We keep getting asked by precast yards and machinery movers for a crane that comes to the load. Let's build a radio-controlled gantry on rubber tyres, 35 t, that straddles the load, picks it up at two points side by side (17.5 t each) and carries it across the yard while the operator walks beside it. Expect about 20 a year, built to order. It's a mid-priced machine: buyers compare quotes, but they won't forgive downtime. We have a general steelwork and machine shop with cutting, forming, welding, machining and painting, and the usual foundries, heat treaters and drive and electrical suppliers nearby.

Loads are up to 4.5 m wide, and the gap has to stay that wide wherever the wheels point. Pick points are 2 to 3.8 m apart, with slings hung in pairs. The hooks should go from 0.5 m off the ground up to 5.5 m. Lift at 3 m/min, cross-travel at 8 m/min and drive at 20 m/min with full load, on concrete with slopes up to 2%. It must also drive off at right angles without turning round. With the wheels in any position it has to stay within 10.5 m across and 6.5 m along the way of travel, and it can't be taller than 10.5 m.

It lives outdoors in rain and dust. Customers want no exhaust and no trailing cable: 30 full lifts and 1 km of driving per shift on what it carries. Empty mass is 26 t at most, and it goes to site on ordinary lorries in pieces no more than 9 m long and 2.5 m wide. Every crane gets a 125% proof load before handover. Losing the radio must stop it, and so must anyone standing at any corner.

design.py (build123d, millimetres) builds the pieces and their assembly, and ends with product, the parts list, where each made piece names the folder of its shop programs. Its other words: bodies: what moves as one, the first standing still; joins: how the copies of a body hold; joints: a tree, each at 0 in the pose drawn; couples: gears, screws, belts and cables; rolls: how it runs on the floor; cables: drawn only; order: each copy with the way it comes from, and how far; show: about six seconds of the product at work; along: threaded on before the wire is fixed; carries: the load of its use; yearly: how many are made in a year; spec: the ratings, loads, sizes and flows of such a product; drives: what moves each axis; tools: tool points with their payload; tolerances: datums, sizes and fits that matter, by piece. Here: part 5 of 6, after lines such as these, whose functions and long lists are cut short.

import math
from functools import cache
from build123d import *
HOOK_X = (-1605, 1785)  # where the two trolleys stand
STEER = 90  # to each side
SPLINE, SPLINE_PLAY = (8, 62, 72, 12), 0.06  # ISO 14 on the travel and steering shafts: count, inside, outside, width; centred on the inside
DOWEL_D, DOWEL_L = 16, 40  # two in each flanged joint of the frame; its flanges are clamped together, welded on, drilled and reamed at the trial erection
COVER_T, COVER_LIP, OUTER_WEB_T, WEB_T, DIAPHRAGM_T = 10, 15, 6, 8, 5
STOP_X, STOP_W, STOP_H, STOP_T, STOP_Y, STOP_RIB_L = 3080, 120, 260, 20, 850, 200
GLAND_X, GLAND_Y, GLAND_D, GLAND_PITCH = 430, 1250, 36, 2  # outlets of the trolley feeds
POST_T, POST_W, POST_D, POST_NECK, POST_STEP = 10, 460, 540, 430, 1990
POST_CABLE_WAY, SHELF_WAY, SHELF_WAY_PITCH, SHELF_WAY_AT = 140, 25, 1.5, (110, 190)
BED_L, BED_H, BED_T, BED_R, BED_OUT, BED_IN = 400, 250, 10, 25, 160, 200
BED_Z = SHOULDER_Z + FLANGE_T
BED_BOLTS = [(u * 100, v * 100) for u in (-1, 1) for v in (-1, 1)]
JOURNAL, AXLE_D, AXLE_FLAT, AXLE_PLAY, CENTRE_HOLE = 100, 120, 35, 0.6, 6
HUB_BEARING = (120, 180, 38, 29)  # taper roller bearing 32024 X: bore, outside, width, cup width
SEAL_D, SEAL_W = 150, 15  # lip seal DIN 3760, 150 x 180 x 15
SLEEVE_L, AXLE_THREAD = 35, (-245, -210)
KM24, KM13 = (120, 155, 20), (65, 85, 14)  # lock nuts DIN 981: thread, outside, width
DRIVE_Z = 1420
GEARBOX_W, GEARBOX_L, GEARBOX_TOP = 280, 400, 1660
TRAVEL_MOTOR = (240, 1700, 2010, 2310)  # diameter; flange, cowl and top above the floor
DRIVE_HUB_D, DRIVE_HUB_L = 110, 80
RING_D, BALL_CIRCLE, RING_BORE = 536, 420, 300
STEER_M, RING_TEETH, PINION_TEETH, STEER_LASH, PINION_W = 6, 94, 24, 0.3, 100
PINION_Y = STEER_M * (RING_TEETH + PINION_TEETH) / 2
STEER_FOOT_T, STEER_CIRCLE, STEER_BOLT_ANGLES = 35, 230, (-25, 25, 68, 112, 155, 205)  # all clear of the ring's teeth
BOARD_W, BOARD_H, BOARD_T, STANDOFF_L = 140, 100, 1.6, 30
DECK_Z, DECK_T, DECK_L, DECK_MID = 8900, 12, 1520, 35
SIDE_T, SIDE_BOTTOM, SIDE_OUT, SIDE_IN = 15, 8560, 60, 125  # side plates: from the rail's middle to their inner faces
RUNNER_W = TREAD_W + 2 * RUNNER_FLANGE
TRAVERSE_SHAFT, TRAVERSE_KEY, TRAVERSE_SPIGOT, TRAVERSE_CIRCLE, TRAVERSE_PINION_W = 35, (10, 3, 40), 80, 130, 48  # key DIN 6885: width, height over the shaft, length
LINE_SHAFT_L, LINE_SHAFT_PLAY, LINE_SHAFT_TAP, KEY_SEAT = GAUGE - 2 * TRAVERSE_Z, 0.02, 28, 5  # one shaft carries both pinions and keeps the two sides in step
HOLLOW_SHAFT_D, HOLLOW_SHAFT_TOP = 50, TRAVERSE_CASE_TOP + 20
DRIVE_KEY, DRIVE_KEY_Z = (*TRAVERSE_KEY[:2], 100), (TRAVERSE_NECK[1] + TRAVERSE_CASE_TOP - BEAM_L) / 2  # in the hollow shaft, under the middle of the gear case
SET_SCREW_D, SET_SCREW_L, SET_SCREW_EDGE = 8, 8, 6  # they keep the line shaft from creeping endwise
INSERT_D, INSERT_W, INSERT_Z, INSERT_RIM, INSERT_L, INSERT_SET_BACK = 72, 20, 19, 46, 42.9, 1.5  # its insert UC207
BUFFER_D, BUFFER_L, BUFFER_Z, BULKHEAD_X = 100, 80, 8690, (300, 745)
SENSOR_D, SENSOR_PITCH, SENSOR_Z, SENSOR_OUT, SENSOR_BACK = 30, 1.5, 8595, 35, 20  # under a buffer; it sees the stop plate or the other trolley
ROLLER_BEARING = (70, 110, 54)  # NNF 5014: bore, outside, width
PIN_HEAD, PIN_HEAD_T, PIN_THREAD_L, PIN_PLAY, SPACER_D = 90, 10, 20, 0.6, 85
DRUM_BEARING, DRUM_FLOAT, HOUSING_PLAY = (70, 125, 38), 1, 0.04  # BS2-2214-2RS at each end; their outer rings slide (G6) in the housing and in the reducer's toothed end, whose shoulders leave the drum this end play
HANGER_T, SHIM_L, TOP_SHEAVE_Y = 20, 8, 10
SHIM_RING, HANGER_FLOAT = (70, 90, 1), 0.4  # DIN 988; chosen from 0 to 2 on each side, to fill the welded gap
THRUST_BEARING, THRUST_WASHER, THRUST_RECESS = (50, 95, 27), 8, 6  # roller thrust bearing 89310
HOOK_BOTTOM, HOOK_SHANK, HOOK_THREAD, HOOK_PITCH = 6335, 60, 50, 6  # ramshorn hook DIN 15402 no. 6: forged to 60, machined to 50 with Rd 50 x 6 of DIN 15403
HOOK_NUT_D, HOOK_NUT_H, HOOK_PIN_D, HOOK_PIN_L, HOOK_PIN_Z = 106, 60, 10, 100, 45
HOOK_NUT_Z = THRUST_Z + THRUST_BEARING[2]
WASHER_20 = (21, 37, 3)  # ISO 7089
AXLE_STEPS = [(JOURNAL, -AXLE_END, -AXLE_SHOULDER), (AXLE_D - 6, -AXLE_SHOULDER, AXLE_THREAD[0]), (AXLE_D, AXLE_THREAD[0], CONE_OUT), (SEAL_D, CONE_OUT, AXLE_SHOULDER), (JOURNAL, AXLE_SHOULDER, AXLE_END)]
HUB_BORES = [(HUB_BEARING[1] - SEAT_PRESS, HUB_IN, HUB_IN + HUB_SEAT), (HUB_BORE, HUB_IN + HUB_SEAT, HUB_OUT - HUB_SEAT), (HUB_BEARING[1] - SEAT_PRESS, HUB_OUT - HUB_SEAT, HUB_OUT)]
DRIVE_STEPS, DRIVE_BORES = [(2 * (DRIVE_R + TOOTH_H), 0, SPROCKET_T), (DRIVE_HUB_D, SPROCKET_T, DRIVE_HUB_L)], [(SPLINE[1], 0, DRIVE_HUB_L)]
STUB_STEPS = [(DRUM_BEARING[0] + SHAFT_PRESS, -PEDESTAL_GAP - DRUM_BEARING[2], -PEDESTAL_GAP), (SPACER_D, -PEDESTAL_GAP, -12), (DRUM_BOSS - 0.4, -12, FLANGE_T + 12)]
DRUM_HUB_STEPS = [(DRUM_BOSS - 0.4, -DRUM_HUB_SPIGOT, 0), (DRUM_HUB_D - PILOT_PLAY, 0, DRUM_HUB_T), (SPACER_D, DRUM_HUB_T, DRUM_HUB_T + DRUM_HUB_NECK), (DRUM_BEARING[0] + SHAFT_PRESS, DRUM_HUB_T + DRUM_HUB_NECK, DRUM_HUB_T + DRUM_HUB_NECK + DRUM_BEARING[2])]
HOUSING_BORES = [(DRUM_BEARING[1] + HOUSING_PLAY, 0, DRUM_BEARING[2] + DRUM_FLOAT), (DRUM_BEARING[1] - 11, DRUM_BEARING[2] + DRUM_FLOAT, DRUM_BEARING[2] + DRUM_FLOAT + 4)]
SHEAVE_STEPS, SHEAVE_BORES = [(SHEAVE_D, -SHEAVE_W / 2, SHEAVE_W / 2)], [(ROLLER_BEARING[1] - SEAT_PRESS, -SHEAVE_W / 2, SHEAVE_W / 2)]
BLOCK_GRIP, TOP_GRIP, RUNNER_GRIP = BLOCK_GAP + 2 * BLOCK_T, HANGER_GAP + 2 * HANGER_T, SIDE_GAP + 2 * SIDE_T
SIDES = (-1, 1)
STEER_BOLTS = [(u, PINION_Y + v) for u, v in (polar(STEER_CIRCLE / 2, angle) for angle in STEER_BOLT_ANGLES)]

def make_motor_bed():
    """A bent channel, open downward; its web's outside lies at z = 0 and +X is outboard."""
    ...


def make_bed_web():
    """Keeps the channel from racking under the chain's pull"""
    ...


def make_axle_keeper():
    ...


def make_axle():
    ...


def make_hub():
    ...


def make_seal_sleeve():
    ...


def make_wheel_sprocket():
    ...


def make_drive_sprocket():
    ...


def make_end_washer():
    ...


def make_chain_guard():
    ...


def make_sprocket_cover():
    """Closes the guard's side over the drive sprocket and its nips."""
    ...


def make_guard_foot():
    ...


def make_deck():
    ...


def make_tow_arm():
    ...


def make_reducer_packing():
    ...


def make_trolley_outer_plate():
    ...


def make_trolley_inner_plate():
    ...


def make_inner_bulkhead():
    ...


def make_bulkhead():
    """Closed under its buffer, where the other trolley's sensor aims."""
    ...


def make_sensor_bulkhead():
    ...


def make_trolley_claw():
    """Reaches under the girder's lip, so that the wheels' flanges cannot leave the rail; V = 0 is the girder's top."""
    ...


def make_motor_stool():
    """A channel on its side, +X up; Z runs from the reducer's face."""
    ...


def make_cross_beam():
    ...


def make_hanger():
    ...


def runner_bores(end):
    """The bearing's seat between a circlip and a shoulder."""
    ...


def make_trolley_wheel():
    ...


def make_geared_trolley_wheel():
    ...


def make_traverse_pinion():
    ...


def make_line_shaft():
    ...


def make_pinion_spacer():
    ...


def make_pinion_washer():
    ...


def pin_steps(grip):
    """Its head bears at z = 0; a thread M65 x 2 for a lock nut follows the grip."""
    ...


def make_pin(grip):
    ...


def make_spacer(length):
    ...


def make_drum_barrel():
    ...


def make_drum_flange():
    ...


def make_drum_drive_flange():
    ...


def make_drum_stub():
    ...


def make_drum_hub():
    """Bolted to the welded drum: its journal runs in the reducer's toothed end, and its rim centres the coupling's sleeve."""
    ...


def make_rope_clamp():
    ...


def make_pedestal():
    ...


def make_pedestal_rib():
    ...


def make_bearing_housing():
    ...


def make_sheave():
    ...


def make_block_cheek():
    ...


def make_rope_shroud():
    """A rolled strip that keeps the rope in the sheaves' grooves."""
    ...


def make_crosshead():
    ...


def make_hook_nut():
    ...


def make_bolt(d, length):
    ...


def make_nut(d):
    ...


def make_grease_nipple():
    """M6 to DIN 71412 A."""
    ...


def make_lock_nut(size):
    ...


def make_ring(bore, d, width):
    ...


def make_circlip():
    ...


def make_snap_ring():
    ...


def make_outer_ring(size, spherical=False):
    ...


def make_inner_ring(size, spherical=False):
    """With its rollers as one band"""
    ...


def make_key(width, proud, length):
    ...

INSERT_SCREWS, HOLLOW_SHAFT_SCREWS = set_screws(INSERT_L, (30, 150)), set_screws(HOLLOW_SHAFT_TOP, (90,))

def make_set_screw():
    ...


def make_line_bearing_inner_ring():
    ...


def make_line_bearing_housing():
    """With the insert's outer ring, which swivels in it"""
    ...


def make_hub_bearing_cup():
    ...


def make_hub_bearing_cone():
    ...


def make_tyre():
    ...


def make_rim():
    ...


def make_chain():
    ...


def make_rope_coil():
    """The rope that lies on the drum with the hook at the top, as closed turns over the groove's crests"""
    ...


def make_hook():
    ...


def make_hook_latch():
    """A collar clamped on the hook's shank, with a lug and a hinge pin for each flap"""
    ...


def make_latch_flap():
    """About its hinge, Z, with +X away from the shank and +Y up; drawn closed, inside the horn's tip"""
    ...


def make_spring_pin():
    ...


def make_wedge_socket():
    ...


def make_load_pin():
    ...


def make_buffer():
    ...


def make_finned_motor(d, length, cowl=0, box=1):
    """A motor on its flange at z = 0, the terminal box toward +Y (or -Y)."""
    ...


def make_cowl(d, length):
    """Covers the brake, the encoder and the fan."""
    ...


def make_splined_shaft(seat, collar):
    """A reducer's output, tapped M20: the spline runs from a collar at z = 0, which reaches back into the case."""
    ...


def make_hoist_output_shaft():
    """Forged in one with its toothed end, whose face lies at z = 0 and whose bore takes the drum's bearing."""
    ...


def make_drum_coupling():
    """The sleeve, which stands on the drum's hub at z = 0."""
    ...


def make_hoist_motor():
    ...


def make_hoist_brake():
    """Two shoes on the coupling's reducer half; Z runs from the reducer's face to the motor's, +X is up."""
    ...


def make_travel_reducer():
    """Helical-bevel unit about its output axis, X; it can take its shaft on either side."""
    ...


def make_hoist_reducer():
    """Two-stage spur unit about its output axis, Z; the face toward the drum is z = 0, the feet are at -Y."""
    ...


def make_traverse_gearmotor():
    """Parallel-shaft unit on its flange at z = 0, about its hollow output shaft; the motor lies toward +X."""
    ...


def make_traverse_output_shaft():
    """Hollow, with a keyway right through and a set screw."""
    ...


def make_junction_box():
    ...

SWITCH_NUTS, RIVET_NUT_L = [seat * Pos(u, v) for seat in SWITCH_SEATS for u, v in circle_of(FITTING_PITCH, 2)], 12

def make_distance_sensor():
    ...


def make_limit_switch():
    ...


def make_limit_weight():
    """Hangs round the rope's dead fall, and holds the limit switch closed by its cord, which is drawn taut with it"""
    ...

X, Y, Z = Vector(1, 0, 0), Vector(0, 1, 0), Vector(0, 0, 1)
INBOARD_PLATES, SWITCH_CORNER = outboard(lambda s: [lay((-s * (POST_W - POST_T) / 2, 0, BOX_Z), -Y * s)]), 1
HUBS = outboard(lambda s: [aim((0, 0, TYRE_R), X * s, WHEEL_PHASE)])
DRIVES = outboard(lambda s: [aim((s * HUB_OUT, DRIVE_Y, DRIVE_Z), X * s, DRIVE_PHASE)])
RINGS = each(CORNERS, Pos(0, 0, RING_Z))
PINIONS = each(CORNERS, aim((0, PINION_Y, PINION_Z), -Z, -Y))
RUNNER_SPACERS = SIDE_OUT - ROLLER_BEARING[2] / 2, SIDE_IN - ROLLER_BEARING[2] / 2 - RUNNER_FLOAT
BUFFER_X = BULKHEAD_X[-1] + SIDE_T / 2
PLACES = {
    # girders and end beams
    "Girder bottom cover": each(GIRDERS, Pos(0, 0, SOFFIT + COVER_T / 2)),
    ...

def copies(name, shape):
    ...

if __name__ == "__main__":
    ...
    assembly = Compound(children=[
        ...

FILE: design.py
        *copies("Motor bed", make_motor_bed()),  # Motor bed
        *copies("Bed web", make_bed_web()),  # Bed web
        *copies("Axle keeper", make_axle_keeper()),  # Axle keeper
        *copies("Keeper bolt", make_bolt(16, 35)),  # Keeper bolt
        *copies("Travel reducer", make_travel_reducer()),  # Travel reducer
        *copies("Travel motor", make_finned_motor(TRAVEL_MOTOR[0], TRAVEL_MOTOR[2] - TRAVEL_MOTOR[1])),  # Travel motor
        *copies("Travel motor cowl", make_cowl(TRAVEL_MOTOR[0], TRAVEL_MOTOR[3] - TRAVEL_MOTOR[2])),  # Travel motor cowl
        *copies("Travel output shaft", make_splined_shaft(DRIVE_HUB_L - 0.5, GEARBOX_W)),  # Travel output shaft
        *copies("Travel reducer washer", make_ring(*WASHER_20)),  # Travel reducer washer
        *copies("Travel reducer bolt", make_bolt(20, 45)),  # Travel reducer bolt
        *copies("Drive sprocket", make_drive_sprocket()),  # Drive sprocket
        *copies("Chain", make_chain()),  # Chain
        *copies("Chain guard", make_chain_guard()),  # Chain guard
        *copies("Sprocket cover", make_sprocket_cover()),  # Sprocket cover
        *copies("Guard foot", make_guard_foot()),  # Guard foot
        *copies("Guard screw", make_bolt(8, 35)),  # Guard screw
        *copies("Axle", make_axle()),  # Axle
        *copies("Seal sleeve", make_seal_sleeve()),  # Seal sleeve
        *copies("Axle nut", make_lock_nut(KM24)),  # Axle nut
        *copies("Hub", make_hub()),  # Hub
        *copies("Hub bearing cup", make_hub_bearing_cup()),  # Hub bearing cup
        *copies("Hub bearing cone", make_hub_bearing_cone()),  # Hub bearing cone
        *copies("Hub seal", make_ring(SEAL_D, HUB_BEARING[1], SEAL_W)),  # Hub seal
        *copies("Grease nipple", make_grease_nipple()),  # Grease nipple
        *copies("Rim", make_rim()),  # Rim
        *copies("Tyre", make_tyre()),  # Tyre
        *copies("Wheel bolt", make_bolt(16, 50)),  # Wheel bolt
        *copies("Wheel sprocket", make_wheel_sprocket()),  # Wheel sprocket
        *copies("Sprocket bolt", make_bolt(16, 50)),  # Sprocket bolt
        *copies("Deck", make_deck()),  # Deck
        *copies("Tow arm", make_tow_arm()),  # Tow arm
        *copies("Trolley outer plate", make_trolley_outer_plate()),  # Trolley outer plate
        *copies("Trolley inner plate", make_trolley_inner_plate()),  # Trolley inner plate
        *copies("Bulkhead", make_bulkhead()),  # Bulkhead
        *copies("Sensor bulkhead", make_sensor_bulkhead()),  # Sensor bulkhead
        *copies("Inner bulkhead", make_inner_bulkhead()),  # Inner bulkhead
        *copies("Cross beam", make_cross_beam()),  # Cross beam
        *copies("Hanger", make_hanger()),  # Hanger
        *copies("Pedestal", make_pedestal()),  # Pedestal
        *copies("Pedestal rib", make_pedestal_rib()),  # Pedestal rib
        *copies("Motor stool", make_motor_stool()),  # Motor stool
        *copies("Buffer", make_buffer()),  # Buffer
        *copies("Trolley claw", make_trolley_claw()),  # Trolley claw
        *copies("Claw bolt", make_bolt(16, 35)),  # Claw bolt
        *copies("Distance sensor", make_distance_sensor()),  # Distance sensor
        *copies("Trolley wheel", make_trolley_wheel()),  # Trolley wheel
        *copies("Geared trolley wheel", make_geared_trolley_wheel()),  # Geared trolley wheel
        *copies("Roller bearing outer ring", make_outer_ring(ROLLER_BEARING)),  # Roller bearing outer ring
        *copies("Roller bearing inner ring", make_inner_ring(ROLLER_BEARING)),  # Roller bearing inner ring
        *copies("Circlip", make_circlip()),  # Circlip
        *copies("Short spacer", make_spacer(RUNNER_SPACERS[0])),  # Short spacer
        *copies("Long spacer", make_spacer(RUNNER_SPACERS[1])),  # Long spacer
        *copies("Wheel pin", make_pin(RUNNER_GRIP)),  # Wheel pin
        *copies("Wheel pin nut", make_lock_nut(KM13)),  # Wheel pin nut
        *copies("Traverse gearmotor", make_traverse_gearmotor()),  # Traverse gearmotor
        *copies("Traverse output shaft", make_traverse_output_shaft()),  # Traverse output shaft
        *copies("Traverse gearmotor bolt", make_bolt(12, 25)),  # Traverse gearmotor bolt
        *copies("Line shaft", make_line_shaft()),  # Line shaft
        *copies("Line shaft key", make_key(*DRIVE_KEY)),  # Line shaft key
        *copies("Line shaft set screw", make_set_screw()),  # Line shaft set screw
        *copies("Line bearing housing", make_line_bearing_housing()),  # Line bearing housing
        *copies("Line bearing inner ring", make_line_bearing_inner_ring()),  # Line bearing inner ring
        *copies("Line bearing bolt", make_bolt(12, 30)),  # Line bearing bolt
        *copies("Pinion spacer", make_pinion_spacer()),  # Pinion spacer
        *copies("Pinion key", make_key(*TRAVERSE_KEY)),  # Pinion key
        *copies("Traverse pinion", make_traverse_pinion()),  # Traverse pinion
        *copies("Pinion washer", make_pinion_washer()),  # Pinion washer
        *copies("Pinion bolt", make_bolt(12, 30)),  # Pinion bolt
        *copies("Junction box", make_junction_box()),  # Junction box
        *copies("Junction box screw", make_bolt(6, 16)),  # Junction box screw
        *copies("Hoist limit switch", make_limit_switch()),  # Hoist limit switch
        *copies("Limit switch screw", make_bolt(6, 12)),  # Limit switch screw
        *copies("Limit weight", make_limit_weight()),  # Limit weight
        *copies("Drum barrel", make_drum_barrel()),  # Drum barrel
        *copies("Drum flange", make_drum_flange()),  # Drum flange
        *copies("Drum drive flange", make_drum_drive_flange()),  # Drum drive flange
        *copies("Drum stub", make_drum_stub()),  # Drum stub
        *copies("Drum hub", make_drum_hub()),  # Drum hub
        *copies("Drum coupling", make_drum_coupling()),  # Drum coupling
        *copies("Coupling bolt", make_bolt(16, 100)),  # Coupling bolt
        *copies("Rope coil", make_rope_coil()),  # Rope coil
        *copies("Rope clamp", make_rope_clamp()),  # Rope clamp
        *copies("Clamp bolt", make_bolt(12, 50)),  # Clamp bolt
        *copies("Drum bearing outer ring", make_outer_ring(DRUM_BEARING, spherical=True)),  # Drum bearing outer ring
        *copies("Drum bearing inner ring", make_inner_ring(DRUM_BEARING, spherical=True)),  # Drum bearing inner ring
        *copies("Bearing housing", make_bearing_housing()),  # Bearing housing
        *copies("Housing bolt", make_bolt(12, 35)),  # Housing bolt
        *copies("Reducer packing", make_reducer_packing()),  # Reducer packing
        *copies("Hoist reducer", make_hoist_reducer()),  # Hoist reducer
        *copies("Hoist motor", make_hoist_motor()),  # Hoist motor
        *copies("Hoist brake", make_hoist_brake()),  # Hoist brake
        *copies("Stool bolt", make_bolt(16, 50)),  # Stool bolt
        *copies("Stool nut", make_nut(16)),  # Stool nut
        *copies("Hoist output shaft", make_hoist_output_shaft()),  # Hoist output shaft
        *copies("Hoist reducer bolt", make_bolt(20, 60)),  # Hoist reducer bolt
        *copies("Hoist reducer nut", make_nut(20)),  # Hoist reducer nut
        *copies("Sheave", make_sheave()),  # Sheave
        *copies("Snap ring", make_snap_ring()),  # Snap ring
        *copies("Sheave spacer", make_spacer(SHIM_L)),  # Sheave spacer
        *copies("Sheave shim", make_ring(*SHIM_RING)),  # Sheave shim
        *copies("Top sheave pin", make_pin(TOP_GRIP)),  # Top sheave pin
        *copies("Top sheave nut", make_lock_nut(KM13)),  # Top sheave nut
        *copies("Wedge socket", make_wedge_socket()),  # Wedge socket
        *copies("Load pin", make_load_pin()),  # Load pin
        *copies("Load pin screw", make_bolt(8, 20)),  # Load pin screw
        *copies("Block cheek", make_block_cheek()),  # Block cheek
        *copies("Rope hood", make_rope_shroud()),  # Rope hood
        *copies("Rope shroud", make_rope_shroud()),  # Rope shroud
        *copies("Block pin", make_pin(BLOCK_GRIP)),  # Block pin
        *copies("Block pin nut", make_lock_nut(KM13)),  # Block pin nut
        *copies("Crosshead", make_crosshead()),  # Crosshead
        *copies("Trunnion washer", make_end_washer()),  # Trunnion washer
        *copies("Trunnion bolt", make_bolt(20, 35)),  # Trunnion bolt
        *copies("Thrust bearing housing washer", make_ring(THRUST_BEARING[0] + 2, THRUST_BEARING[1], THRUST_WASHER)),  # Thrust bearing housing washer
        *copies("Thrust bearing shaft washer", make_ring(THRUST_BEARING[0], THRUST_BEARING[1], THRUST_BEARING[2] - THRUST_WASHER)),  # Thrust bearing shaft washer
        *copies("Hook", make_hook()),  # Hook
        *copies("Hook latch", make_hook_latch()),  # Hook latch
        *copies("Latch flap", make_latch_flap()),  # Latch flap
        *copies("Hook nut", make_hook_nut()),  # Hook nut
        *copies("Hook nut pin", make_spring_pin()),  # Hook nut pin
    ])


# ================================================================ materials, finishes and bought units
S355, SHEET, IRON, C45, ALLOY = "structural steel S355", "mild steel S235", "ductile iron", "steel C45", "alloy steel 42CrMo4"  # 42CrMo4 is bought quenched and tempered
YELLOW, ORANGE, WHITE, PALE, GREY, TEAL, BROWN = (f"{colour} paint" for colour in ("#f7d21e", "#eda428", "#eeeeee", "#e6dcd2", "#858588", "#58ad9c", "#7d3c2c"))
TRAVEL_RATIO, STEERING_RATIO, HOIST_RATIO, TRAVERSE_RATIO = 102, 715, 48.57, 36
TRAVEL_DRIVE = f"helical-bevel gearmotor 2550 N m at the splined shaft: reducer {TRAVEL_RATIO}:1, motor 4 kW 1440 rpm 400 V 8.5 A, spring brake 40 N m 24 V, encoder"
STEERING_DRIVE = f"slewing gearmotor 5700 N m at the splined shaft: reducer {STEERING_RATIO}:1, motor 3 kW 1430 rpm 400 V 6.5 A, spring brake 20 N m 24 V, absolute encoder, two cam limit switches"
HOIST_DRIVE = f"winch gearmotor 7850 N m at the shaft: reducer ZQ500 {HOIST_RATIO}:1 with toothed output end, motor 13 kW 720 rpm 400 V 30 A, spring brake 400 N m 24 V with shoes on the input shaft, encoder, rotary limit switch"
TRAVERSE_DRIVE = f"parallel-shaft gearmotor 420 N m at the keyed hollow shaft: reducer {TRAVERSE_RATIO}:1, motor 1.85 kW 1400 rpm 400 V 4.4 A, spring brake 15 N m 24 V, encoder"
LINE_BEARING_NAME = "flanged bearing unit UCF207, shaft 35, bolts 92 apart, sealed"
SLEWING_RING = f"four-point ball slewing ring bearing, ball circle {BALL_CIRCLE}, outer gear module {STEER_M}, {RING_TEETH} teeth, induction-hardened to 55 HRC, sealed"
WHEEL = "heavy-duty wheel 1200 x 340: solid cast polyurethane tyre, 92 Shore A, flat tread 300 wide, bonded on a 24 inch steel rim, 25 t at 1.5 km/h"
HUB_BEARING_NAME = "taper roller bearing 32024 X, 120 x 180 x 38"
ROLLER_BEARING_NAME = "sealed double-row cylindrical roller bearing NNF 5014, 70 x 110 x 54"
DRUM_BEARING_NAME = "sealed spherical roller bearing BS2-2214-2RS, 70 x 125 x 38"
THRUST_BEARING_NAME = "cylindrical roller thrust bearing 89310, 50 x 95 x 27"
STOP_BUTTON = "emergency stop button 22 mm, 40 mm head, twist release, 2 NC, 10 A"
HOIST_LIMIT = "hoist limit switch with its ring weight, 2 positive-opening contacts, 24 V 3 A, IP66"


def made(name, material=S355, finish=YELLOW, threads=None, folder=None):
    return {"folder": folder or name.lower().replace(" ", "_"), "material": material, "finish": finish, **({"threads": threads} if threads else {})}


def bought(what, kg, finish="steel", material="steel", threads=None):
    return {"bought": what, "grams": round(1000 * kg, 1), "finish": finish, "material": material, **({"threads": threads} if threads else {})}


def thread(d, pitch, start, end, male=False):
    return {"male": male, "d": d, "pitch": pitch, "from": start, "to": end}


def rounded(vector):
    return [round(v, 4) + 0 for v in vector]


def set_screw_threads(screws, d):
    """Through the wall of a ring of this diameter."""
    return [thread(SET_SCREW_D, 1.25, *[rounded((screw * Pos(0, 0, wall - SET_SCREW_L)).position) for wall in ((d - TRAVERSE_SHAFT) / 2, 0)]) for screw in screws]


def pin_thread(grip):
    return [thread(KM13[0], 2, (0, 0, -grip + 2), (0, 0, -grip - PIN_THREAD_L), male=True)]


def bolt(d, length):
    return {"bought": f"ISO4017 M{d}x{length}"}  # grade 10.9, zinc flake; in tapped holes with thread lock, which also seals them


def nut(d):
    return {"bought": f"ISO4032 M{d}"}


def lock_nut(name, size, kg):
    return bought(f"self-locking bearing nut {name}, M{size[0]} x 2", kg, threads=[thread(size[0], 2, (0, 0, 0), (0, 0, size[2]))])


PIECES = {
    "Girder bottom cover": made("Girder bottom cover"),
    "Front top cover": made("Front top cover"),
    "Rear top cover": made("Rear top cover"),
    "Girder outer web": made("Girder outer web"),
    "Girder inner web": made("Girder inner web"),
    "Girder diaphragm": made("Girder diaphragm"),
    "Girder end plate": made("Girder end plate"),
    "Cable tray": made("Cable tray", SHEET),
    "Rail": made("Rail"),
    "Stop plate": made("Stop plate"),
    "Stop rib": made("Stop rib"),
    "Splice pad": made("Splice pad"),
    "Girder seat": made("Girder seat"),
    "Capacity plate": made("Capacity plate", SHEET, "black paint"),
    "Capacity plate screw": bolt(6, 10),
    "Cable gland": bought("cable gland DIN 89280, M36 x 2, IP68", 0.25, "nickel", "brass", [thread(GLAND_D, GLAND_PITCH, (0, 0, 0), (0, 0, -COVER_T), male=True)]),
    "Control gland": bought("cable gland EN 62444, M25 x 1.5, IP68, for screened cable", 0.08, "nickel", "brass", [thread(SHELF_WAY, SHELF_WAY_PITCH, (0, 0, 0), (0, 0, -COVER_T), male=True)]),
    "Manhole gasket": made("Manhole gasket", "foam", "black foam"),
    "Manhole spacer": made("Manhole spacer", SHEET, "zinc steel"),
    "Manhole cover": made("Manhole cover", SHEET),
    "Manhole screw": bolt(8, 16),
    "End beam bottom cover": made("End beam bottom cover"),
    "End beam top cover": made("End beam top cover"),
    "End beam web": made("End beam web"),
    "Splice flange": made("Splice flange"),
    "Splice bolt": bolt(20, 45),
    "Splice dowel": {"bought": f"ISO2338 {DOWEL_D}x{DOWEL_L}"},
    "Braking resistor": bought("steel-grid braking resistor 32 ohm, 10 kW at 40 % duty, IP23, with thermal switch", 20, "zinc steel"),
    "Resistor screw": bolt(8, 16),
    "Beacon": bought("LED beacon with buzzer, 24 V 6 W", 0.6, "orange plastic", "PC"),
    "Beacon screw": bolt(6, 12),
    "Leg side plate": made("Leg side plate"),
    "Leg inner plate": made("Leg inner plate"),
    "Leg outer plate": made("Leg outer plate"),
    "Cable duct": made("Cable duct", SHEET),
    "Leg lower diaphragm": made("Leg lower diaphragm"),
    "Leg middle diaphragm": made("Leg middle diaphragm"),
    "Leg upper diaphragm": made("Leg upper diaphragm"),
    "Head flange": made("Head flange"),
    "Foot flange": made("Foot flange"),
    "Leg gusset": made("Leg gusset"),
    "Head bolt": bolt(24, 45),
    "Head dowel": {"bought": f"ISO2338 {DOWEL_D}x{DOWEL_L}"},
    "Foot bolt": bolt(24, 70),
    "Foot nut": nut(24),
    "Foot dowel": {"bought": f"ISO2338 {DOWEL_D}x{DOWEL_L}"},
    "Tie": made("Tie"),
    "Tie stub": made("Tie stub"),
    "Tie flange": made("Tie flange"),
    "Tie packer": made("Tie packer"),
    "Tie bolt": bolt(20, 60),
    "Tie nut": nut(20),
    "Sill bottom cover": made("Sill bottom cover"),
    "Sill top cover": made("Sill top cover"),
    "Sill web": made("Sill web"),
    "Sill hatch web": made("Sill hatch web"),
    "Sill diaphragm": made("Sill diaphragm"),
    "Sill end plate": made("Sill end plate"),
    "Sill rib": made("Sill rib"),
    "Mounting bar": made("Mounting bar"),
    "Battery rail": made("Battery rail"),
    "Stub side plate": made("Stub side plate"),
    "Stub face plate": made("Stub face plate"),
    "Stub gusset": made("Stub gusset"),
    "Post cap": made("Post cap"),
    "Post inboard plate": made("Post inboard plate"),
    "Post switch plate": made("Post switch plate"),
    "Post outboard plate": made("Post outboard plate"),
    "Post face plate": made("Post face plate"),
    "Post shelf": made("Post shelf"),
    "Post core plate": made("Post core plate"),
    "Post rib": made("Post rib"),
    "Post gusset": made("Post gusset"),
    "Post base": made("Post base"),
    "Ring dowel": {"bought": f"ISO2338 {DOWEL_D}x{DOWEL_L}"},
    "Post gland": bought("cable gland EN 62444, M25 x 1.5, IP68", 0.08, "nickel", "brass", [thread(SHELF_WAY, SHELF_WAY_PITCH, (0, 0, 0), (0, 0, -POST_T), male=True)]),
    "Earth stud": bought("weld stud ISO 13918 PT, M6 x 16, with earthing nut", 0.006, "zinc steel", SHEET),
    "Earth washer": bought("serrated lock washer DIN 6798 A, 6.4", 0.0004, "zinc steel", "spring steel"),
    "Earth screw": bolt(6, 8),
    "Battery": bought("LiFePO4 battery module 179 V 80 Ah, 14300 Wh, with BMS protection, fuse and thermistors", 125, "dark blue paint"),
    "Panel": made("Panel", SHEET, "zinc steel"),
    "Panel bolt": bolt(12, 20),
    "Travel inverter": bought("vector inverter 5.5 kW, 540 V DC in, 13 A, 20 A peak, with safe torque off, heat sink and its own fan", 3.2, "dark grey plastic", "PC-ABS V0"),
    "Steering inverter": bought("vector inverter 4 kW, 540 V DC in, 9.5 A, 14 A peak, with torque limit, safe torque off, heat sink and its own fan", 3, "dark grey plastic", "PC-ABS V0"),
    "Hoist inverter": bought("crane inverter 18.5 kW, 540 V DC in, 38 A, 57 A peak, with braking chopper, brake output, safe torque off, heat sink and its own fan", 7.5, "dark grey plastic", "PC-ABS V0"),
    "Traverse inverter": bought("vector inverter 2.2 kW, 540 V DC in, 5.6 A, 8.5 A peak, with brake output, safe torque off, heat sink and its own fan", 2.4, "dark grey plastic", "PC-ABS V0"),
    "Distribution block": bought("DC distribution block with twelve fuses, 750 V", 4, "dark grey plastic", "PC-ABS V0"),
    "Controller": bought("programmable controller 24 V 15 W, with CAN, encoder and load pin inputs", 1.5, "dark grey plastic", "PC-ABS V0"),
    "Safety relay": bought("two-channel safety relay 24 V 3 W", 0.5, "dark grey plastic", "PC-ABS V0"),
    "Converter": bought("isolating DC converter 540 V to 24 V, 40 A, with input fuse and fused outputs", 3, "dark grey plastic", "PC-ABS V0"),
    "Insulation monitor": bought("insulation monitor for unearthed DC systems to 1000 V, 24 V 3 W", 0.5, "dark grey plastic", "PC-ABS V0"),
    "Main contactor": bought("pair of DC main contactors 750 V 200 A with precharge, fuse, and a charge contactor bridged by a diode 1200 V 200 A on a heat sink, coils 24 V", 6.5, "dark grey plastic", "PC-ABS V0"),
    "Brake contactor": bought("pair of safety contactors in series, 24 V DC 40 A, with mirror contacts, coils 24 V", 1.5, "dark grey plastic", "PC-ABS V0"),
    "Field terminals": bought("terminal assembly, three rows of keyed plug-in terminals, 800 V 63 A, with fused 24 V ways", 2, "light grey plastic", "PA6 V0"),
    "Unit screw": bolt(6, 10),
    "Hatch gasket": made("Hatch gasket", "foam", "black foam"),
    "Hatch spacer": made("Hatch spacer", SHEET, "zinc steel"),
    "Hatch cover": made("Hatch cover", SHEET),
    "Vented hatch cover": made("Vented hatch cover", SHEET),
    "Hatch screw": bolt(8, 16),
    "Charging inlet": bought("DC charging inlet 750 V 80 A with cap, fuse, CAN pins, a contact that the plug opens and a contactor that its pilot pin closes", 1.1, "black plastic", "PA6-GF30 V0"),
    "Vent grille": bought("louvred vent grille with filter, IP54", 0.2, "light grey plastic", "ASA"),
    "Isolator switch": bought("lockable DC isolator switch 750 V 200 A", 1.2, "red plastic", "PA6-GF30 V0"),
    "Filter fan": bought("filter fan 24 V 12 W, 120 m3/h, IP54", 0.6, "light grey plastic", "ASA"),
    "Radio receiver": bought("radio remote control receiver 433 MHz, 24 V 5 W, with aerial and two stop outputs", 0.9, "dark grey plastic", "ASA"),
    "Fitting screw": bolt(6, 16),
    "Fitting nut": {"bought": "ISO7040 M6"},
    "Switch box": bought("sheet steel enclosure 300 x 340 x 200, IP66, with locked door, back gasket and rivet nuts", 6, YELLOW, SHEET, [thread(6, 1, *[tuple((seat * Pos(0, 0, z)).position) for z in (0, -RIVET_NUT_L)]) for seat in SWITCH_NUTS]),
    "Switch box screw": bolt(8, 16),
    "Switch fitting screw": bolt(6, 16),
    "Box shell": made("Box shell", SHEET, WHITE),
    "Box ring": made("Box ring", SHEET, WHITE),
    "Box gasket": made("Box gasket", "foam", "black foam"),
    "Lid spacer": made("Lid spacer", SHEET, "zinc steel"),
    "Box lid": made("Box lid", SHEET, WHITE),
    "Lid rib": made("Lid rib", SHEET, WHITE),
    "Lid screw": bolt(6, 12),
    "Stop button": bought(STOP_BUTTON, 0.07, "red plastic", "PA6", [thread(22, 1.5, (0, 0, 0), (0, 0, -15), male=True)]),
    "Stop button nut": bought("ring nut M22 x 1.5 for a push button", 0.005, "black plastic", "PA6", [thread(22, 1.5, (0, 0, 0), (0, 0, 6))]),
    "Standoff": bought("male-female hexagon standoff M6 x 30 + 10, zinc-plated steel", 0.02, "zinc steel", "steel", [thread(6, 1, (0, 0, 0), (0, 0, -10), male=True), thread(6, 1, (0, 0, STANDOFF_L), (0, 0, STANDOFF_L - 14))]),
    "Brake board": made("Brake board", "FR4", "green plastic"),
    "Board screw": bolt(6, 10),
    "Terminal strip": bought("three-tier terminal strip, 36 keyed plug-in ways, 800 V 32 A", 0.35, "light grey plastic", "PA6 V0"),
    "Strip screw": bolt(6, 12),
    "Steering reducer": bought(STEERING_DRIVE, 68, "#3f8f6b paint", "cast iron", [thread(20, 2.5, (u, v - PINION_Y, 0), (u, v - PINION_Y, STEER_FOOT_T - 2)) for u, v in STEER_BOLTS]),
    "Steering motor": bought(STEERING_DRIVE, 30, "dark grey paint", "aluminium"),
    "Steering output shaft": bought(STEERING_DRIVE, 11, threads=[thread(20, 2.5, (0, 0, PINION_W - 0.5), (0, 0, PINION_W - 50.5))]),
    "Steering reducer bolt": bolt(20, 70),
    "Steering pinion": made("Steering pinion", ALLOY, "steel"),
    "Pinion guard": made("Pinion guard", SHEET, WHITE),
    "Pinion guard floor": made("Pinion guard floor", SHEET, WHITE),
    "Pinion guard screw": bolt(8, 16),
    "End washer": made("End washer", S355, "zinc steel"),
    "End bolt": bolt(20, 45),
    "Slewing outer ring": bought(SLEWING_RING, 82, "#e8e4e2 paint"),
    "Slewing inner ring": bought(SLEWING_RING, 66, "dark grey paint"),
    "Outer ring bolt": bolt(20, 150),
    "Inner ring bolt": bolt(20, 160),
    "Fork cheek": made("Fork cheek"),
    "Chain side cheek": made("Chain side cheek"),
    "Fork crown": made("Fork crown"),
    "Ring pad": made("Ring pad", S355, PALE),
    "Crown rib": made("Crown rib"),
    "Rear crown rib": made("Rear crown rib"),
    "Fork end plate": made("Fork end plate"),
    "Fork cross plate": made("Fork cross plate"),
    "Nose plate": made("Nose plate"),
    "Nose gusset": made("Nose gusset"),
    "Motor bed": made("Motor bed", S355, PALE),
    "Bed web": made("Bed web", S355, PALE),
    "Axle keeper": made("Axle keeper"),
    "Keeper bolt": bolt(16, 35),
    "Travel reducer": bought(TRAVEL_DRIVE, 92, GREY, "cast iron", [thread(20, 2.5, (u, v, BED_Z + BED_H - DRIVE_Z), (u, v, BED_Z + BED_H - DRIVE_Z + 45)) for u, v in BED_BOLTS]),
    "Travel motor": bought(TRAVEL_DRIVE, 34, "#5a5c5f paint", "aluminium"),
    "Travel motor cowl": bought(TRAVEL_DRIVE, 12, GREY),
    "Travel output shaft": bought(TRAVEL_DRIVE, 12, threads=[thread(20, 2.5, (0, 0, DRIVE_HUB_L - 0.5), (0, 0, DRIVE_HUB_L - 50.5))]),
    "Travel reducer washer": {"bought": "ISO7089 M20"},
    "Travel reducer bolt": bolt(20, 45),
    "Drive sprocket": made("Drive sprocket", ALLOY, "zinc steel"),
    "Chain": bought("roller chain 32B-1, 50.8 mm pitch, 72 links, 250 kN", 37, "dark grey steel"),
    "Chain guard": made("Chain guard", SHEET, "black paint"),
    "Sprocket cover": made("Sprocket cover", SHEET, "#d9dadb paint"),
    "Guard foot": made("Guard foot", SHEET, "black paint"),
    "Guard screw": bolt(8, 35),
    "Axle": made("Axle", ALLOY, "steel", [thread(AXLE_D, 2, (0, 0, AXLE_THREAD[0]), (0, 0, AXLE_THREAD[1]), male=True)]),
    "Seal sleeve": made("Seal sleeve", C45, "steel"),
    "Axle nut": lock_nut("KM24", KM24, 1.1),
    "Hub": made("Hub", IRON, "dark grey paint"),
    "Hub bearing cup": bought(HUB_BEARING_NAME, 1.1, "ground steel", "bearing steel 100Cr6"),
    "Hub bearing cone": bought(HUB_BEARING_NAME, 2.2, "ground steel", "bearing steel 100Cr6"),
    "Hub seal": bought("radial shaft seal DIN 3760 AS with dust lip, 150 x 180 x 15, NBR", 0.15, "black rubber", "rubber NBR"),
    "Grease nipple": bought("grease nipple M6, DIN 71412 A, straight", 0.0031, "zinc steel", "zinc steel", [thread(6, 1, (0, 0, -5.5), (0, 0, 0), male=True)]),
    "Rim": bought(WHEEL, 109, "#b9b8b0 paint"),
    "Tyre": bought(WHEEL, 300, "black rubber", "polyurethane rubber"),
    "Wheel bolt": bolt(16, 50),
    "Wheel sprocket": made("Wheel sprocket", C45, "blackened steel"),
    "Sprocket bolt": bolt(16, 50),
    "Deck": made("Deck"),
    "Tow arm": made("Tow arm"),
    "Trolley outer plate": made("Trolley outer plate"),
    "Trolley inner plate": made("Trolley inner plate"),
    "Bulkhead": made("Bulkhead"),
    "Sensor bulkhead": made("Sensor bulkhead"),
    "Inner bulkhead": made("Inner bulkhead"),
    "Cross beam": made("Cross beam"),
    "Hanger": made("Hanger"),
    "Pedestal": made("Pedestal"),
    "Pedestal rib": made("Pedestal rib"),
    "Motor stool": made("Motor stool"),
    "Buffer": bought("rubber crane buffer 100 x 80 with stud M12", 0.8, "black rubber", "rubber NR", [thread(12, 1.75, (0, 0, 0), (0, 0, -SIDE_T), male=True)]),
    "Trolley claw": made("Trolley claw"),
    "Claw bolt": bolt(16, 35),
    "Distance sensor": bought("laser distance sensor M30 x 1.5, range 5 m, 24 V 2 W, IP67, with analogue and limit outputs", 0.15, "stainless steel", "stainless steel", [thread(SENSOR_D, SENSOR_PITCH, (0, 0, 0), (0, 0, -SENSOR_BACK), male=True)]),
    "Trolley wheel": made("Trolley wheel", C45, "steel"),
    "Geared trolley wheel": made("Geared trolley wheel", C45, "steel"),
    "Roller bearing outer ring": bought(ROLLER_BEARING_NAME, 0.7, "ground steel", "bearing steel 100Cr6"),
    "Roller bearing inner ring": bought(ROLLER_BEARING_NAME, 1.1, "ground steel", "bearing steel 100Cr6"),
    "Circlip": bought("internal circlip DIN 472, 110 x 4", 0.065, "blackened steel", "spring steel"),
    "Short spacer": made("Short spacer", S355, "steel"),
    "Long spacer": made("Long spacer", S355, "steel"),
    "Wheel pin": made("Wheel pin", ALLOY, "steel", pin_thread(RUNNER_GRIP)),
    "Wheel pin nut": lock_nut("KM13", KM13, 0.2),
    "Traverse gearmotor": bought(TRAVERSE_DRIVE, 38, TEAL, "aluminium"),
    "Traverse output shaft": bought(TRAVERSE_DRIVE, 1.5, threads=set_screw_threads(HOLLOW_SHAFT_SCREWS, HOLLOW_SHAFT_D)),
    "Traverse gearmotor bolt": bolt(12, 25),
    "Line shaft": made("Line shaft", C45, "steel", [thread(12, 1.75, (0, 0, s * LINE_SHAFT_L / 2), (0, 0, s * (LINE_SHAFT_L / 2 - LINE_SHAFT_TAP))) for s in SIDES]),
    "Line shaft key": bought("parallel key DIN6885 A 10 x 8 x 100, steel C45", 0.061, material=C45),
    "Line shaft set screw": {"bought": f"ISO4026 M{SET_SCREW_D}x{SET_SCREW_L}"},  # with thread lock
    "Line bearing housing": bought(LINE_BEARING_NAME, 1.28, "green paint", "cast iron"),
    "Line bearing inner ring": bought(LINE_BEARING_NAME, 0.22, "ground steel", "bearing steel 100Cr6", set_screw_threads(INSERT_SCREWS, INSERT_RIM)),
    "Line bearing bolt": bolt(12, 30),
    "Pinion spacer": made("Pinion spacer", S355, "zinc steel"),
    "Pinion key": bought("parallel key DIN6885 A 10 x 8 x 40, steel C45", 0.024, material=C45),
    "Traverse pinion": made("Traverse pinion", ALLOY, "steel"),
    "Pinion washer": made("Pinion washer", S355, "zinc steel"),
    "Pinion bolt": bolt(12, 30),
    "Junction box": bought("junction box with keyed plug-in terminals and glands, 800 V 63 A, IP66", 2.5, "light grey paint", "aluminium"),
    "Junction box screw": bolt(6, 16),
    "Hoist limit switch": bought(HOIST_LIMIT, 0.6, "dark grey paint", "aluminium"),
    "Limit switch screw": bolt(6, 12),
    "Limit weight": bought(HOIST_LIMIT, 2.4, YELLOW, "cast iron"),
    "Drum barrel": made("Drum barrel", S355, "steel"),
    "Drum flange": made("Drum flange", S355, BROWN),
    "Drum drive flange": made("Drum drive flange", S355, BROWN),
    "Drum stub": made("Drum stub", S355, BROWN),
    "Drum hub": made("Drum hub", ALLOY, BROWN),
    "Drum coupling": bought("drum gear coupling sleeve for the toothed end of a ZQ500, module 4, 56 teeth, 20 kN m, packed with grease", 17, BROWN, ALLOY),
    "Coupling bolt": bolt(16, 100),
    "Rope coil": bought("compacted steel wire rope 16 mm, grade 2160, 272 kN, 38 m", 44, "dark grey steel"),
    "Rope clamp": made("Rope clamp", S355, "zinc steel"),
    "Clamp bolt": bolt(12, 50),
    "Drum bearing outer ring": bought(DRUM_BEARING_NAME, 0.7, "ground steel", "bearing steel 100Cr6"),
    "Drum bearing inner ring": bought(DRUM_BEARING_NAME, 1.1, "ground steel", "bearing steel 100Cr6"),
    "Bearing housing": made("Bearing housing", S355, "#b5561c paint"),
    "Housing bolt": bolt(12, 35),
    "Reducer packing": made("Reducer packing", SHEET, "zinc steel"),
    "Hoist reducer": bought(HOIST_DRIVE, 330, TEAL, "cast iron"),
    "Hoist motor": bought(HOIST_DRIVE, 235, TEAL, "cast iron"),
    "Hoist brake": bought(HOIST_DRIVE, 55, TEAL, "cast iron"),
    "Stool bolt": bolt(16, 50),
    "Stool nut": nut(16),
    "Hoist output shaft": bought(HOIST_DRIVE, 26),
    "Hoist reducer bolt": bolt(20, 60),
    "Hoist reducer nut": nut(20),
    "Sheave": made("Sheave", C45, "blackened steel"),
    "Snap ring": bought("snap ring WRE 110 for the groove of a bearing", 0.03, "blackened steel", "spring steel"),
    "Sheave spacer": made("Sheave spacer", S355, "steel"),
    "Sheave shim": bought("shim ring DIN 988, 70 x 90 x 1", 0.02),
    "Top sheave pin": made("Top sheave pin", ALLOY, "steel", pin_thread(TOP_GRIP)),
    "Top sheave nut": lock_nut("KM13", KM13, 0.2),
    "Wedge socket": bought("wedge socket EN 13411-6 for 16 mm rope", 6, "zinc steel"),
    "Load pin": bought("load pin 40 mm, 60 kN, 4 to 20 mA", 1.4, "stainless steel", "stainless steel"),
    "Load pin screw": bolt(8, 20),
    "Block cheek": made("Block cheek", S355, ORANGE),
    "Rope hood": made("Rope hood", SHEET, "black paint", folder="rope_shroud"),
    "Rope shroud": made("Rope shroud", SHEET, ORANGE),
    "Block pin": made("Block pin", ALLOY, ORANGE, pin_thread(BLOCK_GRIP)),
    "Block pin nut": lock_nut("KM13", KM13, 0.2),
    "Crosshead": made("Crosshead", ALLOY, ORANGE),
    "Trunnion washer": made("Trunnion washer", S355, "zinc steel", folder="end_washer"),
    "Trunnion bolt": bolt(20, 35),
    "Thrust bearing housing washer": bought(THRUST_BEARING_NAME, 0.3, "ground steel", "bearing steel 100Cr6"),
    "Thrust bearing shaft washer": bought(THRUST_BEARING_NAME, 0.6, "ground steel", "bearing steel 100Cr6"),
    "Hook": bought("forged ramshorn hook DIN 15402 no. 6, class T, 20 t, shank Rd 50 x 6", 24, "#6f6f74 paint", "alloy steel 42CrMo4", [thread(HOOK_THREAD, HOOK_PITCH, (0, 0, HOOK_NUT_Z - HOOK_BOTTOM), (0, 0, HOOK_NUT_Z + HOOK_NUT_H - HOOK_BOTTOM), male=True)]),
    "Hook latch": bought("latch collar for a ramshorn hook no. 6, with clamp screw and two hinge pins", 0.6, "zinc steel"),
    "Latch flap": bought("latch flap for a ramshorn hook no. 6, with spring and clip", 0.1, "zinc steel"),
    "Hook nut": made("Hook nut", ALLOY, "steel", [thread(HOOK_THREAD, HOOK_PITCH, (0, 0, 0), (0, 0, HOOK_NUT_H))]),
    "Hook nut pin": bought("spring pin ISO 8752, 10 x 100", 0.04, "blackened steel", "spring steel"),
}


def held(*seats):
    """Seats (diameter, from, to) that are held to a band about their size as drawn."""
    return {"general": "ISO 2768-mK", "features": [{"at": [0, d / 2, (z0 + z1) / 2], "size": band, "ra": 1.6} for (d, z0, z1), band in seats]}

TOLERANCES = {
    "Hub": held((HUB_BORES[0], "JS6"), (HUB_BORES[2], "JS6")),
    "Axle": held((AXLE_STEPS[2], "h6")),
    "Sheave": held((SHEAVE_BORES[0], "JS6")),
    "Drum stub": held((STUB_STEPS[0], "js6")),
    "Bearing housing": held((HOUSING_BORES[0], "JS6")),
    "Drum hub": held((DRUM_HUB_STEPS[1], "js7"), (DRUM_HUB_STEPS[3], "js6")),
    "Drive sprocket": held((DRIVE_BORES[0], "H7")),
    "Steering pinion": held(((SPLINE[1], 0, PINION_W), "H7")),
    "Traverse pinion": held(((TRAVERSE_SHAFT, 0, TRAVERSE_PINION_W), "H7")),
    **{wheel: held((runner_bores(RUNNER_W / 2)[2], "JS6")) for wheel in ("Trolley wheel", "Geared trolley wheel")},
    **{pin: held((pin_steps(grip)[1], "js6")) for pin, grip in (("Wheel pin", RUNNER_GRIP), ("Top sheave pin", TOP_GRIP), ("Block pin", BLOCK_GRIP))},
    "together": [["Head flange", "Girder seat"], ["Foot flange", "Foot flange"], ["Splice flange", "Splice pad"]],
}


# ================================================================ bodies and joins
def of(*names):
    """All copies of these pieces."""
    return [f"{name}-{k + 1}" for name in names for k in range(len(PLACES[name]))]


def share(items, k, count):
    """The k-th of so many equal shares of a list of copies."""
    size = len(items) // count
    return items[k * size : (k + 1) * size]


def at(k, count, *names):
    """The copies of these pieces that belong to the k-th of so many like units."""
    return [copy for name in names for copy in share(of(name), k, count)]


def place_of(copy):
    name, _, number = copy.rpartition("-")
    return PLACES[name][int(number) - 1]


def join(first, *others, how="weld", units=None):
    """Joins each copy of the first piece to those of the others in the same unit."""
    first, *others = [of(item) if isinstance(item, str) else item for item in (first, *others)]
    return [[a, b, how] for other in others for count in [units or math.gcd(len(first), len(other))] for k in range(count) for a in share(first, k, count) for b in share(other, k, count)]


TOP_COVERS = of("Front top cover", "Rear top cover")
LEG_FLANGES, STUB_FLANGES = of("Foot flange")[:4], of("Foot flange")[4:]
LEG_TIE_FLANGES, TIE_END_FLANGES = of("Tie flange")[:4], of("Tie flange")[4:]
LEG_DIAPHRAGMS = ("Leg lower diaphragm", "Leg middle diaphragm", "Leg upper diaphragm")
POST_INBOARD = of("Post inboard plate")[:SWITCH_CORNER] + of("Post switch plate") + of("Post inboard plate")[SWITCH_CORNER:]
POST_SIDES, CHEEKS = (POST_INBOARD, of("Post outboard plate")), ("Fork cheek", "Chain side cheek")
DRUM_OUTER, DRUM_INNER = of("Drum bearing outer ring"), of("Drum bearing inner ring")  # of each drum: at the pedestal, in the coupling
RUNNER_WHEELS = [copy for k in range(2) for copy in at(k, 2, "Trolley wheel", "Geared trolley wheel")]
RUNNER_OUTER, SHEAVE_OUTER = of("Roller bearing outer ring")[:8], of("Roller bearing outer ring")[8:]
RUNNER_INNER, SHEAVE_INNER = of("Roller bearing inner ring")[:8], of("Roller bearing inner ring")[8:]
SILL_RIBS = [[copy for k in range(2) for copy in share(at(k, 2, "Sill rib"), side, 2)] for side in range(2)]
COVERS = of("Hatch cover")[:3] + of("Vented hatch cover") + of("Hatch cover")[3:]  # bay by bay

JOINS = [  # MAG welds; the earth studs are shot on with a stud gun
    *join("Girder bottom cover", "Girder outer web", "Girder inner web", "Girder diaphragm", "Girder end plate", "Girder seat"),
    *join(TOP_COVERS, "Girder outer web", "Girder inner web", "Girder end plate", "Rail", "Stop plate", "Stop rib", "Splice pad"),
    *join("Girder outer web", "Girder diaphragm", "Girder end plate"),
    *join("Girder inner web", "Girder diaphragm", "Girder end plate", "Splice pad"),
    *join("Stop plate", "Stop rib"),
    *join("Cable tray", "Girder diaphragm"),
    *join(TOP_COVERS, "Manhole gasket", how="glue"),
    *join("Cable duct", *LEG_DIAPHRAGMS),
    *join("Head flange", "Head dowel", how="press"),
    *join(LEG_FLANGES, "Foot dowel", how="press"),
    *join(of("Splice flange")[::2] + of("Splice flange")[1::2], "Splice dowel", how="press"),
    *join("End beam web", "End beam bottom cover", "End beam top cover", "Splice flange", units=2),
    *join("Splice flange", "End beam bottom cover", "End beam top cover"),
    *[pair for face in ("Leg inner plate", "Leg outer plate") for pair in join(face, *LEG_DIAPHRAGMS, "Leg side plate", "Head flange", LEG_FLANGES)],
    *join("Leg side plate", "Head flange", LEG_FLANGES, "Leg gusset"),
    *join("Leg gusset", LEG_FLANGES),
    *join("Tie stub", "Leg inner plate", LEG_TIE_FLANGES),
    *join("Tie", TIE_END_FLANGES),
    *[pair for web in ("Sill web", "Sill hatch web") for pair in join(web, "Sill bottom cover", "Sill top cover", "Sill diaphragm", "Sill end plate")],
    *join("Sill bottom cover", "Sill diaphragm", "Sill end plate", "Post cap"),
    *join(of("Sill bottom cover")[:1], "Battery rail"),
    *join("Sill top cover", "Sill end plate", "Stub side plate", "Stub face plate"),
    *join("Sill web", "Mounting bar", SILL_RIBS[0]),
    *join("Sill hatch web", SILL_RIBS[1]),
    *[pair for ribs in SILL_RIBS for pair in join("Post cap", ribs)],
    *join("Stub side plate", "Stub face plate", STUB_FLANGES, units=4),
    *join("Stub face plate", STUB_FLANGES),
    *join("Stub gusset", "Stub side plate", STUB_FLANGES),
    *[pair for side in POST_SIDES for pair in join(side, "Post cap", "Post face plate", "Post shelf", "Post core plate", "Post base")],
    *join("Post face plate", "Post cap", "Post shelf", "Post gusset"),
    *join("Post core plate", "Post shelf", "Post base", "Post rib"),
    *join("Post rib", "Post shelf", "Post base"),
    *join("Post gusset", "Post cap"),
    *join("Post base", "Ring dowel", how="press"),
    *join("Box shell", "Post outboard plate", "Box ring"),
    *join("Box lid", "Lid rib"),
    *join(COVERS + of("Box lid"), "Earth stud"),
    *join("Sill hatch web", "Hatch gasket", how="glue"),
    *join("Box ring", "Box gasket", how="glue"),
    *[pair for cheek in CHEEKS for pair in join(cheek, "Fork crown", "Crown rib", "Rear crown rib", "Fork end plate", "Fork cross plate")],
    *join("Fork crown", "Ring pad", "Crown rib", "Rear crown rib"),
    *join("Nose plate", of("Fork end plate")[::2], "Fork cross plate", "Nose gusset", "Motor bed", "Bed web"),
    *join("Motor bed", "Bed web"),
    *join("Nose gusset", of("Fork end plate")[::2]),
    *join("Chain guard", "Guard foot", "Sprocket cover"),
    *join("Pinion guard", "Pinion guard floor"),
    *join("Hub", "Hub bearing cup", "Hub seal", how="press"),
    *join("Deck", "Tow arm", "Trolley outer plate", "Trolley inner plate", "Bulkhead", "Sensor bulkhead", "Inner bulkhead", "Cross beam", "Hanger", "Pedestal", "Pedestal rib", "Motor stool"),
    *join("Bulkhead", "Trolley outer plate", "Trolley inner plate"),
    *join("Sensor bulkhead", "Trolley outer plate", "Trolley inner plate"),
    *join("Inner bulkhead", "Trolley outer plate", "Trolley inner plate"),
    *join("Cross beam", "Trolley inner plate", "Hanger", units=2),
    *join("Pedestal", "Pedestal rib"),
    *join(RUNNER_WHEELS, RUNNER_OUTER, how="press"),
    *join(RUNNER_WHEELS, "Circlip", how="snap"),
    *join("Sheave", SHEAVE_OUTER, how="press"),
    *join(SHEAVE_OUTER, "Snap ring", how="snap"),
    *join("Drum barrel", "Drum flange", "Drum drive flange"),
    *join("Drum stub", "Drum flange"),
    *join("Drum stub", DRUM_INNER[::2], how="press"),
    *join("Drum hub", DRUM_INNER[1::2], how="press"),
    *join("Drum barrel", "Rope coil", how="linked"),
    *join(of("Block cheek")[::2], "Rope hood", "Rope shroud"),
    *join("Hook", "Hook latch", how="press"),  # a clamp, drawn tightened
    *join("Hook latch", "Latch flap", how="snap"),
    *join("Hook nut", "Hook nut pin", how="press"),  # a spring pin, drawn as its hole squeezes it
]

FORK_WELDMENT = (*CHEEKS, "Fork crown", "Ring pad", "Crown rib", "Rear crown rib", "Fork end plate", "Fork cross plate", "Nose plate", "Nose gusset", "Motor bed", "Bed web")
TRAVEL_CASE = ("Travel reducer", "Travel motor", "Travel motor cowl")
CORNER_NAMES, TROLLEY_NAMES = ("left front", "left rear", "right front", "right rear"), ("left", "right")
BODIES, JOINTS, COUPLES, DRIVE_LIST = {"frame": []}, [], [], []


def joint(name, kind, on, members, origin, axis, **more):
    BODIES[name] = members
    JOINTS.append({"name": name, "type": kind, "on": on, "moves": name, "at": list(origin), "axis": list(axis), **more})


# At the wheel: 2550 N m x 2.4 x 0.95. At the fork: 5700 N m x 3.92 x 0.9. At the rails: 420 N m x 3 x 0.9 on a tread of 250, 9 kN.
# At the drum: 172 N m x 48.57 x 0.94, which lifts 200 kN on four falls at 3.5 m/min.
for k, side in enumerate(CORNER_NAMES):
    c = lambda *names: at(k, 4, *names)
    steering, pinion, wheel, sprocket = (f"{side} {what}" for what in ("steering", "steering pinion", "wheel", "sprocket"))
    joint(steering, "hinge", "frame", c(*FORK_WELDMENT, *TRAVEL_CASE, "Travel reducer washer", "Travel reducer bolt", "Slewing outer ring", "Outer ring bolt", "Chain", "Chain guard", "Sprocket cover", "Guard foot", "Guard screw", "Axle", "Axle keeper", "Keeper bolt", "Hub bearing cone", "Seal sleeve", "Axle nut"), RINGS[k].position, Z, range=[-STEER, STEER])
    joint(pinion, "hinge", "frame", c("Steering output shaft", "Steering pinion") + at(k, 8, "End washer", "End bolt"), PINIONS[k].position, Z)
    joint(wheel, "hinge", steering, c("Hub", "Hub bearing cup", "Hub seal", "Rim", "Tyre", "Wheel bolt", "Wheel sprocket", "Sprocket bolt") + at(k, 6, "Grease nipple"), HUBS[k].position, X)
    joint(sprocket, "hinge", steering, c("Travel output shaft", "Drive sprocket") + at(k + 4, 8, "End washer", "End bolt"), DRIVES[k].position, X)
    COUPLES += [
        {"follows": pinion, "drive": steering, "ratio": -RING_TEETH / PINION_TEETH, "between": c("Steering pinion", "Slewing outer ring")},
        {"follows": sprocket, "drive": wheel, "between": c("Drive sprocket", "Wheel sprocket"), "belt": c("Chain")[0]},
    ]
    DRIVE_LIST += [
        {"joint": steering, "by": c("Steering reducer", "Steering output shaft"), "rated": 20000, "peak": 30000, "speed": 3, "brake": True},
        {"joint": wheel, "by": c("Travel reducer", "Travel output shaft"), "rated": 5800, "peak": 8700, "speed": 35, "brake": True},
    ]

# Each trolley runs from its own end stop until it meets the other, parked at the far one; its distance sensors slow it 500 before the buffers and stop it 50 before them
TROLLEY_GAP = HOOK_X[1] - HOOK_X[0] - 2 * (BUFFER_X + BUFFER_L)
PARKED = [s * (STOP_X - BUFFER_X - BUFFER_L) - DECK_MID - x for s, x in zip(SIDES, HOOK_X)]
TRAVERSE_RANGE = [(PARKED[0], PARKED[1] + TROLLEY_GAP), (PARKED[0] - TROLLEY_GAP, PARKED[1])]
